We need a long-handled grill basket with a hinged lid, for people who cook cut vegetables, prawns and small bits of meat on a barbecue and lose half of it through the bars. They fill it, shut it, shake it, turn it over to cook the other side, and hang it up afterwards. It should hold at least 1.5 litres and up to a kilo of food, and anything 15 mm across or more has to stay in, whichever way up it is. The lid should open at least 120° and stay there while they fill it. It must stay shut upside down with the full kilo in it. Gloves are fine for the lid, and a thumb should manage the lock with 20 N at most.

The handle is held bare-handed, so keep the hand at least 110 mm from the box and the grip below 50 °C. Reckon on 230 °C where the food sits. Nothing should stick badly. Closed, the whole thing has to fit a carton 600 x 160 x 90 mm inside, and weigh no more than 550 g so that one hand can work it. It hangs on the hooks of a grill trolley, which are up to 10 mm thick.

We're planning 50,000 a year and it's a cheap product, so cost matters a lot. A wire-goods works will make it. They can't cast or mould anything, and there's money for one new forming die, not a set of them. I also don't want people on the line fitting lots of little bought bits.

## Design

## What a kilo at arm's length means

Food weighs 10 N and I allow 5 N for the basket. Their common centre is about 143 mm from the far end. With the grip starting at 359 mm, the handle bends there with 15 N x 216 mm = 3.2 N m. That is the main load case. The others are the basket on edge while it is turned, upside down with the food on the lid, and shaken.

The 15 mm rule sets the mesh, the bare hand sets the handle's length, and the 550 g limit rules out heavy walls.

## Options weighed

| Choice | Taken | Alternative | Why it loses |
|---|---|---|---|
| Walls | Welded mesh of 1.4 mm wire, about 190 g, 78% open in the floor | Perforated 0.8 mm sheet, half open | About 100,000 mm² of sheet weighs 314 g and brings the basket to about 610 g. Thinner sheet saves the mass, but still needs punching and sheet-forming tools |
| Handle | Two 4.5 mm legs, continuous with the rim | One 5.5 mm wire welded to the rim | Similar stress (196 MPa), but a weld in the load path, and a grip that can roll on the wire |
| Hinge | One wire coil round both frames | Lid wires curled round the rim | Ten curls to close on every basket, after coating |
| Lock | Ring over a sprung lid | Ring over a stiff lid | Needs play to slide, so it rattles and nothing keeps it from sliding back |
| Grip | Wood with two side grooves | Moulded plastic | The works can't mould |

## A box folded from one flat panel

Eighteen cross ribs at 12 mm pitch and ten long ribs at 12.5 mm form the floor and carry on up the walls. Five level wires at 11.5 mm pitch close each wall. All lie flat in two layers, are welded together, and one die folds up the four flaps. That is the one new die.

Floor openings are 10.6 x 11.1 mm. The four upright corners stay open, because each wall is a flap of its own. The widest slots, at the hinge end, are 12.1 mm between ribs.

The inside is about 219 x 127 x 61 mm, or 1.7 litres.

## One wire for rim, handle and hook

The main frame runs round the mouth, in at the shoulders, back as two legs 32 mm apart and round a hanging loop. At the grip's front, 3.2 N m over two 4.5 mm wires (17.9 mm³) gives about 179 MPa, and a hard toss at 2 g doubles it to 358 MPa. With 4 mm wire the toss would reach 510 MPa. The listed grade is S355; the wire order asks for cold-drawn C9D with at least 500 MPa after the coat's cure, because the toss goes past 355 MPa.

A 2.5 mm rim bar under the shoulders tops the end wall next to the handle.

## A hinge that goes on last

The far sides of rim and lid lie together in a coil of 0.8 mm wire with a 10.5 mm bore. Its pitch is 6.25 mm, half the mesh pitch, so two turns pass through each opening but the outermost two. The end turns are pinched to 1 mm pitch and can't pass a mesh wire, so the coil can't screw itself out. The lid goes over to 190°, where its tongue rests on the table.

The loose bore lets the lid float 4.8 mm toward the grip. The parked ring clears the tongue by 6.3 mm, so 1.5 mm is left at worst.

## A lid that is its own lock spring

The lid frame rests on the rim at a knee, 10 mm before the shoulders. Free, it turns up 3° there. The ring, 99 mm further on, presses it down by about 99 x tan 3° = 5 mm. I estimate 13 N of clamp; the coil holds the hinge side down with 13 x 99/211 = 6 N. No separate spring is needed. The lid frame keeps to 4 mm wire: 4.5 mm would make it 1.6 times as stiff, and take the push on the ring from about 15 N to 24 N.

The tongue rises about 0.9 mm from the ring's forward stop to its end, so the ring has to climb to come off. Its rounded ends bear on the four wires at about 60° from level, which pulls them together more than it wedges them inward. Travel is 83 mm, from the shoulders to the grip.

## A grip with no screws

The grip is beech, 112 x 33.5 x 19 mm. Each 4.5 mm leg is pressed into a groove 4.4 mm wide and 3 mm deep. The legs are bent in by 1.4 mm at a waist, so they pinch the wood. The ring is 18.5 mm high inside and can't pass the 19 mm grip.

Taken as a cooling fin (15 W/m²K, 50 W/mK), the wire loses heat at 16 per metre. After 156 mm of wire, 8% of a 205 K excess is left: about 41 °C at the grip. At the ring's forward stop it is about 89 °C, hence the glove.

## Pieces and processes

| Piece | Material | Process, and what it asks |
|---|---|---|
| Main frame, lid frame | Cold-drawn C9D steel wire, 4.5 mm and 4 mm | CNC bent, butt welded, dressed; inside radii over one wire, joints on straights |
| Rim bar | Same, 2.5 mm | Cut, chamfered, cross welded |
| Ribs, side and end wires | Same, 1.4 mm | Cut, multi-point welded flat, folded; welds sink 0.5 mm |
| Lid cross and long wires | Same, 1.4 mm | Cut, multi-point welded; long wires cranked onto the hinge side |
| Hinge coil | Same, 0.8 mm | Wound open, screwed in, ends pinched |
| Lock ring | Same, 2.5 mm | Bent to an oval, butt welded |
| Grip | Beech | Sawn from planed strip, edges and grooves cut with stock cutters, drum sanded, oiled |

All metal gets black, PTFE-free ceramic non-stick paint after welding. At 50,000 a year automatic bending and multi-point welding pay. Only wire, timber and coating materials are bought.

## Order of assembly

1. Weld the flat panel and fold it.
2. Weld on the rim bar and main frame; weld up the lid.
3. Coat box, lid, coil and ring apart, so that the coat doesn't glue them.
4. Slip the ring over the hanging loop: 39.6 mm inside, over 36.5 mm.
5. Roll the grip in 60 mm ahead of its place, where the legs can spread 3 mm, and drive it back.
6. Lay on the lid, screw in the coil and pinch its ends.

## Check against the brief

| Target | Verdict |
|---|---|
| Carton 600 x 160 x 90 mm | Met: 530 x 140 x 76 mm, ring included |
| 550 g | Met: about 485 g of wire and wood; 507 g allowed with coat and tolerance |
| 1.5 litres | Met: 1.7 |
| 15 mm pieces stay in | Met: widest gap 12.1 mm |
| Carry 1 kg | To be tested: the legs see 179 MPa held level, and an estimated 281 MPa on edge. Upside down, the lid's eighteen cross wires share the food: 0.56 N spread over 136 mm gives about 35 MPa in each, or 105 MPa if the kilo is heaped on six of them |
| Shaken with 1 kg | Met held level: a hard toss at 2 g doubles the legs' stress to about 358 MPa, the grip's 29 N pinch adds at most 180 MPa at right angles, about 401 MPa in all, and the wire stands 500 MPa. In 4 mm wire the toss alone would give 510 MPa, past yield, which is what the 4.5 mm wire's extra 32 g are for. Missed on edge: there the same toss gives 2 x 281 = 562 MPa and can bend the legs. That stays open: 5 mm legs (562 x 0.9³ = 410 MPa, plus the grip's pinch, which acts in line there) or stronger wire must be worked through, with waist, grip, ring and mass to suit, or the buyer asked whether shaking it flat will do. The lid's cross wires stand the toss, at 2 x 105 = 210 MPa upside down |
| Shut upside down | To be tested: 13 N of clamp estimated with the ring 99 mm past the knee, where the kilo pulls with about 10 x 112/310 = 4 N. At its forward stop the ring bends the lid only about 2 mm, and the clamp there is still to be worked out |
| Lock, 20 N | To be tested: about 15 N estimated. Sliding gets harder as the coat wears, so the push has to be measured on a worn coat too, and the knee's 3° reduced if it passes 20 N |
| Lid 120° | Met: 190°, where it rests on the table |
| Hand 110 mm away | Met: 129 mm |
| Grip below 50 °C | To be tested: about 41 °C worked |
| 230 °C, little sticking | Met for lasting heat: the order asks for a ceramic coat that stands 400 °C. PTFE takes 260 °C, and flare-ups can overheat it until it gives off harmful fumes. Sticking, life under flare-ups, wear under the ring and cracking where the coil's ends are pinched have to be tested |
| 10 mm hook | Met: loop 27.5 mm wide inside |
| Low cost | Not costed: wire, welding, coating and the handwork on grip and coil need quotes before release |

Trade-offs I accept:
- The full basket droops an estimated 19 mm at its far end.
- Upside down, the ring stands 6 mm proud. If it lies on the grate, the box tilts about 1.3°.
- A slot of about 8.5 mm stays open over the rim bar.
- The clamp depends on the lid's set and the ring's size.

design.py (build123d, millimetres) builds the pieces and their assembly, and ends with product, the parts list, where each made piece names the folder of its shop programs. Its other words: bodies: what moves as one, the first standing still; joins: how the copies of a body hold; joints: a tree, each at 0 in the pose drawn; after: joints that move first; holds_by: the pair that keeps a setting, or hand, or load; flexible: thin and springy; stops: copies that meet at the end of a range; order: each copy with the way it comes from, and how far; show: about six seconds of the product at work; set: formed after fitting; slack: loose by nature, but captive; carries: the load of its use; yearly: how many are made in a year; spec: the ratings, loads, sizes and flows of such a product; lead: screwed in along its way; aside: pushed off its place meanwhile.

FILE: design.py
"""Long-handled grill basket: a welded wire box, a lid on a coil hinge, a sliding lock ring and a wooden grip."""

from math import atan2, cos, degrees, radians, sin, sqrt

from build123d import *

LENGTH, WIDTH, HEIGHT = 530, 140, 70

# Wires
STEEL = "structural steel S355"
WIRE = "cold-drawn C9D to ISO 16120-2, 0.2% proof stress 500 MPa or more after the coat's cure"
FRAME_D, LID_D = 4.5, 4  # a hard toss would bend 4 mm handle legs; the lid frame is a spring, and at 4.5 mm too stiff for a thumb
BAR_D, MESH_D, RING_D, COIL_D = 2.5, 1.4, 2.5, 0.8
SET_DOWN = 0.5  # a wire sinks this far onto the wire that it is resistance-welded to
ON_FRAME, ON_LID, ON_BAR, ON_MESH = [(d + MESH_D) / 2 - SET_DOWN for d in (FRAME_D, LID_D, BAR_D, MESH_D)]  # between the centre lines at a weld
TRIM = 1  # a wire's end past its last crossing
CRANK = 8  # from the hinge side to where the lid's long wires run level
BAR_CHAMFER = 0.5

# Mesh: two flat welded panels, one for the lid and a cross-shaped one whose flaps fold up into the box
CROSS_COUNT, CROSS_PITCH, FIRST_X = 18, 12, 18.5
LONG_COUNT, LONG_PITCH = 10, 12.5
LEVEL_COUNT, LEVEL_PITCH, LEVEL_Z = 5, 11.5, 9
FOLD_R = 2.7
CROSS_XS = [FIRST_X + i * CROSS_PITCH for i in range(CROSS_COUNT)]
LONG_YS = [(i - (LONG_COUNT - 1) / 2) * LONG_PITCH for i in range(LONG_COUNT)]
LEVEL_ZS = [LEVEL_Z + i * LEVEL_PITCH for i in range(LEVEL_COUNT)]

# Hinge coil: two turns to each mesh opening
COIL_R = 5.65
COIL_TURNS, COIL_PITCH, SHUT_PITCH = 17, LONG_PITCH / 2, 1
COIL_OPEN = [(COIL_TURNS, COIL_PITCH)]  # turns, pitch
COIL_SHUT = [(1, SHUT_PITCH), (COIL_TURNS - 2, COIL_PITCH), (1, SHUT_PITCH)]  # the end turns are pinched once it is in
COIL_START = 20  # degrees from +x toward +z

# Frames, on their centre lines
HINGE_X, SHOULDER_X, NECK_X = COIL_R + COIL_D / 2, 227, 272
RIM_Y, LEG_Y, FRAME_R = (WIDTH - FRAME_D) / 2, 16, 8
LOOP_X = LENGTH - FRAME_D / 2 - LEG_Y
RIM = [(NECK_X, LEG_Y), (SHOULDER_X, RIM_Y), (HINGE_X, RIM_Y)]
LID_HINGE_X, LID_Y = HINGE_X - (FRAME_D - LID_D) / 2, RIM_Y + (FRAME_D - LID_D) / 2  # the lid's thinner wire is flush with the rim's outside
WAIST_X, WAIST = 365, 1.4  # each free leg stands in this far, so it pinches the grip's front end with 29 N

# Tongue. The lid is a long leaf spring: the ring bends it over a knee that lies on the rim, the coil holds its hinge side down,
# and its tip stands clear of the legs. It is drawn as the ring presses it down.
RING_SPAN = 5.85  # in the ring, from the handle's centre line to the tongue's
LID_REST = (FRAME_D + LID_D) / 2  # the same where the lid lies on the rim
KNEE_X, KNEE_SET = 217, 3  # free, it turns up there by so many degrees, and the tongue's end stands 6 mm higher
TIP_X, TIP_LEAD = 331.5, 1
TIP_SLOPE = 10  # degrees down: under the thumb, the tip centres the lid between the legs, and leads the ring on
TIP_SIN, TIP_COS = sin(radians(TIP_SLOPE)), cos(radians(TIP_SLOPE))
LID_FALL, TONGUE_RISE = [(RING_SPAN - LID_REST) / run for run in (KNEE_X - LID_HINGE_X, TIP_X - SHOULDER_X)]

# Heights and walls
LID_Z = HEIGHT - MESH_D / 2 - ON_LID  # locked, the hinge side is levered up into the coil, as high as the tongue in the ring
RIM_Z, COIL_Z = LID_Z - RING_SPAN, LID_Z - (RING_SPAN + (FRAME_D - LID_D) / 2) / 2  # the coil clears both wires alike
BAR_Z = RIM_Z - (FRAME_D + BAR_D) / 2 + SET_DOWN
CROSS_Z, LONG_Z = MESH_D / 2, MESH_D / 2 + ON_MESH  # the panel's two layers, in the floor
SIDE_Y, FAR_X, NEAR_X = RIM_Y - ON_FRAME, HINGE_X + ON_FRAME, SHOULDER_X + ON_BAR
SIDE_WIRE_YS, END_WIRE_XS = (ON_MESH - SIDE_Y, SIDE_Y - ON_MESH), (FAR_X - ON_MESH, NEAR_X + ON_MESH)  # and in the walls

# Lock ring: an oval of four arcs, which bears on the legs of tongue and handle at 60 degrees from level
RING_X, RING_END_R, RING_HEIGHT = 316, 6.75, 21
TO_LEG, TO_TONGUE = [RING_END_R - (RING_D + d) / 2 for d in (FRAME_D, LID_D)]  # from the middle of a rounded end to the wires it bears on
RING_LIFT = (RING_SPAN - (TO_TONGUE ** 2 - TO_LEG ** 2) / RING_SPAN) / 2  # from the handle's centre line up to the ring's
RING_Z = RIM_Z + RING_LIFT
RING_END_Y = LEG_Y - sqrt(TO_LEG ** 2 - RING_LIFT ** 2)

# Grip
GRIP_X, GRIP_LENGTH, GRIP_WIDTH, GRIP_THICK, GRIP_R, GRIP_EDGE = 359, 112, 33.5, 19, 8, 1  # its ends are rounded in the sanding drum
GROOVE_WIDTH, GROOVE_Y = FRAME_D - 0.1, LEG_Y - FRAME_D / 2  # the legs are pressed in to the floors; the tight flanks hold the grip lengthwise
GRIP_MID = GRIP_X + GRIP_LENGTH / 2
GRIP_ENTRY = 60  # it is rolled in this far ahead of its place, where the legs give 1.5 mm each and spring back

# Travel
RING_LOCKED, RING_PARKED = NECK_X + FRAME_R / 2 - RING_D / 2 - RING_X, GRIP_X - RING_D / 2 - RING_X
LID_OVER = 190  # the lid lies right over, with its tongue on the table
COIL_ROLL = 65  # the coil's share of that: unlocked, the lid drops onto the rim, and past upright it rolls round it


def round_wire(path, d):
    """Wire of diameter d along a centre line."""
    with BuildPart() as wire:
        with BuildSketch(Plane(path @ 0, z_dir=path % 0)):
            Circle(d / 2)
        sweep(path=path)
    return wire.part


def mesh_wire(path, axis, crossings):
    """A mesh wire as welded: it has a saddle on each wire (diameter, centre) that crosses it along the axis."""
    with BuildPart() as wire:
        add(round_wire(path, MESH_D))
        for d, centre in crossings:
            with Locations(Plane(centre, z_dir=axis.direction)):
                Cylinder(d / 2, 2 * MESH_D, mode=Mode.SUBTRACT)
    return wire.part


def coil_wire(runs):
    """The hinge coil's wire, wound along z in runs of (turns, pitch)."""
    with BuildPart() as coil:
        with BuildLine() as line:
            z = -sum(turns * pitch for turns, pitch in runs) / 2
            for turns, pitch in runs:
                Helix(pitch, turns * pitch, COIL_R, center=(0, 0, z))
                z += turns * pitch
        with BuildSketch(Plane(line.wire() @ 0, z_dir=line.wire() % 0)):
            Circle(COIL_D / 2)
        sweep(path=line.wire(), is_frenet=True)
    return coil.part


def straight(start, end):
    with BuildLine() as line:
        Line(start, end)
    return line.wire()


def frame_path(side):
    """Both sides, from the round end to the hinge; a butt weld closes it."""
    with BuildLine() as line:
        sides = FilletPolyline(*side, *[(x, -y, z) for x, y, z in reversed(side)], radius=FRAME_R)
        TangentArc(sides @ 1, sides @ 0, tangent=sides % 1)
    return line.wire()


def main_frame_path():
    return frame_path([(x, y, 0) for x, y in [(LOOP_X, LEG_Y), *RIM]])


def lid_frame_path():
    tip = (TIP_X + TIP_LEAD * TIP_COS, LEG_Y, RING_SPAN - TIP_LEAD * TIP_SIN)
    tongue = [(x, y, LID_REST + (x - SHOULDER_X) * TONGUE_RISE) for x, y in [(TIP_X, LEG_Y), (NECK_X, LEG_Y), (SHOULDER_X, LID_Y)]]
    return frame_path([tip, *tongue, (KNEE_X, LID_Y, LID_REST), (LID_HINGE_X, LID_Y, RING_SPAN)])


def rim_bar_path():
    end = RIM_Y + TRIM + BAR_CHAMFER
    return straight((0, -end), (0, end))


def side_wire_path():
    return straight((FIRST_X - TRIM, 0), (CROSS_XS[-1] + TRIM, 0))


def end_wire_path():
    return straight((0, LONG_YS[0] - TRIM), (0, LONG_YS[-1] + TRIM))


def cross_rib_path():
    """Floor and both long walls; the ends lie inside the rim, under its top."""
    top = RIM_Z + TRIM
    with BuildLine(Plane.YZ) as line:
        FilletPolyline((SIDE_Y, top), (SIDE_Y, CROSS_Z), (-SIDE_Y, CROSS_Z), (-SIDE_Y, top), radius=FOLD_R)
    return line.wire()


def long_rib_path():
    """Floor and both end walls, from the rim's hinge side to the rim bar."""
    with BuildLine(Plane.XZ) as line:
        FilletPolyline((FAR_X, RIM_Z + TRIM), (FAR_X, LONG_Z), (NEAR_X, LONG_Z), (NEAR_X, BAR_Z + MESH_D), radius=FOLD_R)
    return line.wire()


def lid_cross_wire_path():
    return straight((0, -LID_Y - TRIM), (0, LID_Y + TRIM))


def lid_long_wire_path():
    """Under the cross wires; the electrodes crank its end up over the frame's hinge side."""
    under = ON_LID - ON_MESH
    with BuildLine(Plane.XZ) as line:
        FilletPolyline((LID_HINGE_X - TRIM, ON_LID), (LID_HINGE_X + TRIM, ON_LID), (LID_HINGE_X + CRANK, under), (CROSS_XS[-1] + TRIM, under), radius=FOLD_R)
    return line.wire()


def ring_path():
    """Four tangent arcs; a butt weld closes them."""
    half = 90 - 2 * degrees(atan2(RING_HEIGHT / 2 - RING_END_R, RING_END_Y))
    with BuildLine(Plane.YZ) as line:
        right = CenterArc((RING_END_Y, 0), RING_END_R, -half, 2 * half)
        left = CenterArc((-RING_END_Y, 0), RING_END_R, 180 - half, 2 * half)
        TangentArc(right @ 1, left @ 0, tangent=right % 1)
        TangentArc(left @ 1, right @ 0, tangent=left % 1)
    return line.wire()


def make_main_frame():
    return round_wire(main_frame_path(), FRAME_D)


def rim_bar_blank():
    with BuildPart() as bar:
        add(round_wire(rim_bar_path(), BAR_D))
        chamfer(bar.edges().filter_by(GeomType.CIRCLE), BAR_CHAMFER)
    return bar.part


def make_rim_bar():
    with BuildPart() as bar:
        add(rim_bar_blank())
        with Locations((-SHOULDER_X, 0, RIM_Z - BAR_Z)):
            add(make_main_frame(), mode=Mode.SUBTRACT)
    return bar.part


def make_cross_rib():
    walls = [(MESH_D, (0, y, z)) for y in SIDE_WIRE_YS for z in LEVEL_ZS]
    return mesh_wire(cross_rib_path(), Axis.X, walls + [(FRAME_D, (0, y, RIM_Z)) for y in (-RIM_Y, RIM_Y)])


def make_long_rib():
    floor = [(MESH_D, (x, 0, CROSS_Z)) for x in CROSS_XS]
    walls = [(MESH_D, (x, 0, z)) for x in END_WIRE_XS for z in LEVEL_ZS]
    return mesh_wire(long_rib_path(), Axis.Y, floor + walls + [(FRAME_D, (HINGE_X, 0, RIM_Z)), (BAR_D, (SHOULDER_X, 0, BAR_Z))])


def make_side_wire():
    return round_wire(side_wire_path(), MESH_D)


def make_end_wire():
    return round_wire(end_wire_path(), MESH_D)


def make_lid_frame():
    return round_wire(lid_frame_path(), LID_D)


def make_lid_cross_wire():
    return mesh_wire(lid_cross_wire_path(), Axis.X, [(MESH_D, (0, y, -ON_MESH)) for y in LONG_YS] + [(LID_D, (0, y, -ON_LID)) for y in (-LID_Y, LID_Y)])


def make_lid_long_wire():
    return mesh_wire(lid_long_wire_path(), Axis.Y, [(LID_D, (LID_HINGE_X, 0, 0))])


def make_hinge_coil():
    return coil_wire(COIL_SHUT)


def make_lock_ring():
    return round_wire(ring_path(), RING_D)


def make_grip():
    with BuildPart() as grip:
        with BuildSketch(Plane.YZ):
            RectangleRounded(GRIP_WIDTH, GRIP_THICK, GRIP_R)
        extrude(amount=GRIP_LENGTH / 2, both=True)
        fillet(grip.faces().filter_by(Axis.X).edges(), GRIP_EDGE)
        with BuildSketch(Plane.YZ):
            with GridLocations(2 * GROOVE_Y + FRAME_D, 0, 2, 1):  # the far groove is like the near one
                Rectangle(FRAME_D, GROOVE_WIDTH)
        extrude(amount=GRIP_LENGTH, both=True, mode=Mode.SUBTRACT)
    return grip.part


if __name__ == "__main__":
    cross_rib, long_rib, side_wire, end_wire = make_cross_rib(), make_long_rib(), make_side_wire(), make_end_wire()
    lid_cross_wire, lid_long_wire = make_lid_cross_wire(), make_lid_long_wire()
    lid = Pos(LID_HINGE_X, 0, LID_Z) * Rot(0, degrees(atan2(LID_FALL, 1)), 0) * Pos(-LID_HINGE_X, 0, 0)
    assembly = Compound(children=[
        Pos(0, 0, RIM_Z) * make_main_frame(),  # Main frame-1
        Pos(SHOULDER_X, 0, BAR_Z) * make_rim_bar(),  # Rim bar-1
        *[Pos(x, 0, 0) * cross_rib for x in CROSS_XS],  # Cross rib
        *[Pos(0, y, 0) * long_rib for y in LONG_YS],  # Long rib
        *[Pos(0, y, z) * side_wire for y in SIDE_WIRE_YS for z in LEVEL_ZS],  # Side wire
        *[Pos(x, 0, z) * end_wire for x in END_WIRE_XS for z in LEVEL_ZS],  # End wire
        Pos(0, 0, RIM_Z) * make_lid_frame(),  # Lid frame-1
        *[lid * Pos(x, 0, ON_LID) * lid_cross_wire for x in CROSS_XS],  # Lid cross wire
        *[lid * Pos(0, y, 0) * lid_long_wire for y in LONG_YS],  # Lid long wire
        Pos(HINGE_X, 0, COIL_Z) * Rot(90, 0, COIL_START) * make_hinge_coil(),  # Hinge coil-1
        Pos(RING_X, 0, RING_Z) * make_lock_ring(),  # Lock ring-1
        Pos(GRIP_MID, 0, RIM_Z) * make_grip(),  # Grip-1
    ])


def copies(name, count):
    return [f"{name}-{i + 1}" for i in range(count)]


def welds(these, those):
    """Resistance welds at the crossings."""
    return [[a, b, "weld"] for a in these for b in those]


def wire_piece(name):
    return {"folder": name.lower().replace(" ", "_"), "material": STEEL, "finish": "black ceramic non-stick paint"}


cross_ribs, long_ribs = copies("Cross rib", CROSS_COUNT), copies("Long rib", LONG_COUNT)
side_wires, end_wires = copies("Side wire", 2 * LEVEL_COUNT), copies("End wire", 2 * LEVEL_COUNT)
lid_cross_wires, lid_long_wires = copies("Lid cross wire", CROSS_COUNT), copies("Lid long wire", LONG_COUNT)

product = {
    "name": "Grill basket",
    "yearly": 50000,
    "pieces": {
        **{name: wire_piece(name) for name in ("Main frame", "Side wire", "End wire", "Lid frame", "Lock ring")},
        **{name: wire_piece(name) | {"set": True} for name in ("Rim bar", "Cross rib", "Long rib", "Lid cross wire", "Lid long wire")},
        "Hinge coil": wire_piece("Hinge coil") | {"flexible": True, "set": True},
        "Grip": {"folder": "grip", "material": "beech", "finish": "beech"},
    },
    "bodies": {"basket": ["Main frame-1"], "coil": ["Hinge coil-1"], "lid": ["Lid frame-1", *lid_cross_wires, *lid_long_wires], "ring": ["Lock ring-1"]},
    "joins": [
        *welds(cross_ribs, ["Main frame-1", *long_ribs, *side_wires]),
        *welds(long_ribs, ["Main frame-1", "Rim bar-1", *end_wires]),
        *welds(["Rim bar-1"], ["Main frame-1"]),
        *welds(lid_cross_wires, ["Lid frame-1", *lid_long_wires]),
        *welds(lid_long_wires, ["Lid frame-1"]),
        ["Grip-1", "Main frame-1", "press"],  # each leg is 0.1 tight in its groove, and the waist holds it on the floor
    ],
    "joints": [
        # On the tongue the ring is tight, and has to climb to leave its stop; off it, it hangs loose on the handle.
        {"name": "lock", "type": "slide", "on": "basket", "moves": "ring", "at": [RING_X, 0, RING_Z], "axis": [1, 0, 0],
         "range": [RING_LOCKED, RING_PARKED], "slack": True, "holds_by": ["Lock ring-1", "Lid frame-1"]},
        # Both frames lie loose in the coil, and the lid rolls round the rim inside it
        # No piece stops the open lid: the table does, at LID_OVER of the two pivots together
        {"name": "coil", "type": "hinge", "on": "basket", "moves": "coil", "at": [HINGE_X, 0, RIM_Z], "axis": [0, -1, 0],
         "after": {"lock": RING_PARKED}, "slack": True, "holds_by": "hand"},
        {"name": "lid", "type": "hinge", "on": "coil", "moves": "lid", "at": [LID_HINGE_X, 0, LID_Z], "axis": [0, -1, 0],
         "range": [0, LID_OVER], "after": {"lock": RING_PARKED}, "slack": True, "holds_by": "hand"},
    ],
    "stops": [
        {"joint": "lock", "at": RING_LOCKED, "between": ["Lock ring-1", "Main frame-1"]},
        {"joint": "lock", "at": RING_PARKED, "between": ["Lock ring-1", "Grip-1"]},
        {"joint": "lid", "at": 0, "between": ["Lid frame-1", "Main frame-1"]},
    ],
    "order": [
        # Straight wires lie in a flat jig in two layers, and are multi-point welded; then one stroke of a die folds up all four flaps.
        # The side and end wires are put here where the fold leaves them
        {"group": "box", "steps": [
            {"put": cross_ribs},
            {"put": long_ribs, "from": [0, 0, 1], "travel": HEIGHT},
            {"put": side_wires[:LEVEL_COUNT], "path": [[0, 3, 0], [0, 0, HEIGHT]]},
            {"put": side_wires[LEVEL_COUNT:], "path": [[0, -3, 0], [0, 0, HEIGHT]]},
            {"put": end_wires[:LEVEL_COUNT], "from": [-1, 0, 0], "travel": 20},
            {"put": end_wires[LEVEL_COUNT:], "from": [1, 0, 0], "travel": 20},
        ]},
        {"put": ["@box"]},
        {"put": ["Rim bar-1"], "path": [[-2, 0, 0], [0, 0, 20]]},
        {"put": ["Main frame-1"], "from": [0, 0, 1], "travel": 20},
        {"group": "lid", "steps": [
            {"put": ["Lid frame-1"]},
            {"put": lid_long_wires, "from": [0, 0, 1], "travel": 20},
            {"put": lid_cross_wires, "from": [0, 0, 1], "travel": 20},
        ]},
        # Box, lid, coil and ring are coated and cured apart, before the wood goes in.
        {"put": ["Lock ring-1"], "from": [1, 0, 0], "travel": LENGTH - RING_X + 10},
        # One leg is pressed into its groove, the grip is rolled down until the other drops in, and both are squeezed home; then it is driven back.
        {"put": ["Grip-1"], "path": [[-GRIP_ENTRY, 0, 0], [0, 0, 30]], "aside": {"Lock ring-1": [RING_LOCKED, 0, 0]}},
        {"put": ["@lid"], "from": [0, 0, 1], "travel": 30, "aside": {"Lock ring-1": [RING_PARKED, 0, 0]}},
        {"put": ["Hinge coil-1"], "from": [0, 1, 0], "travel": WIDTH, "lead": COIL_PITCH, "at": [HINGE_X, 0, COIL_Z]},  # open; then its end turns are set
    ],
    "carries": [{"on": long_ribs, "newtons": 10}],  # 1 kg of food
    "spec": {
        "size": [LENGTH, WIDTH, HEIGHT], "grams": 507, "use": "held, outdoor",
        "loads": [{"on": "Grip-1", "newtons": 15, "way": [0, 0, 1], "at": [143, 0, RIM_Z]}],  # the hand lifts basket and food, in line with their weight
    },
    "show": [
        {"move": {"lock": RING_PARKED}, "seconds": 0.8},
        {"move": {"coil": COIL_ROLL, "lid": LID_OVER - COIL_ROLL}, "seconds": 2},
        {"move": {"coil": 0, "lid": 0}, "seconds": 2},
        {"move": {"lock": RING_LOCKED}, "seconds": 1},
        {"move": {"lock": 0}, "seconds": 0.5},
    ],
}
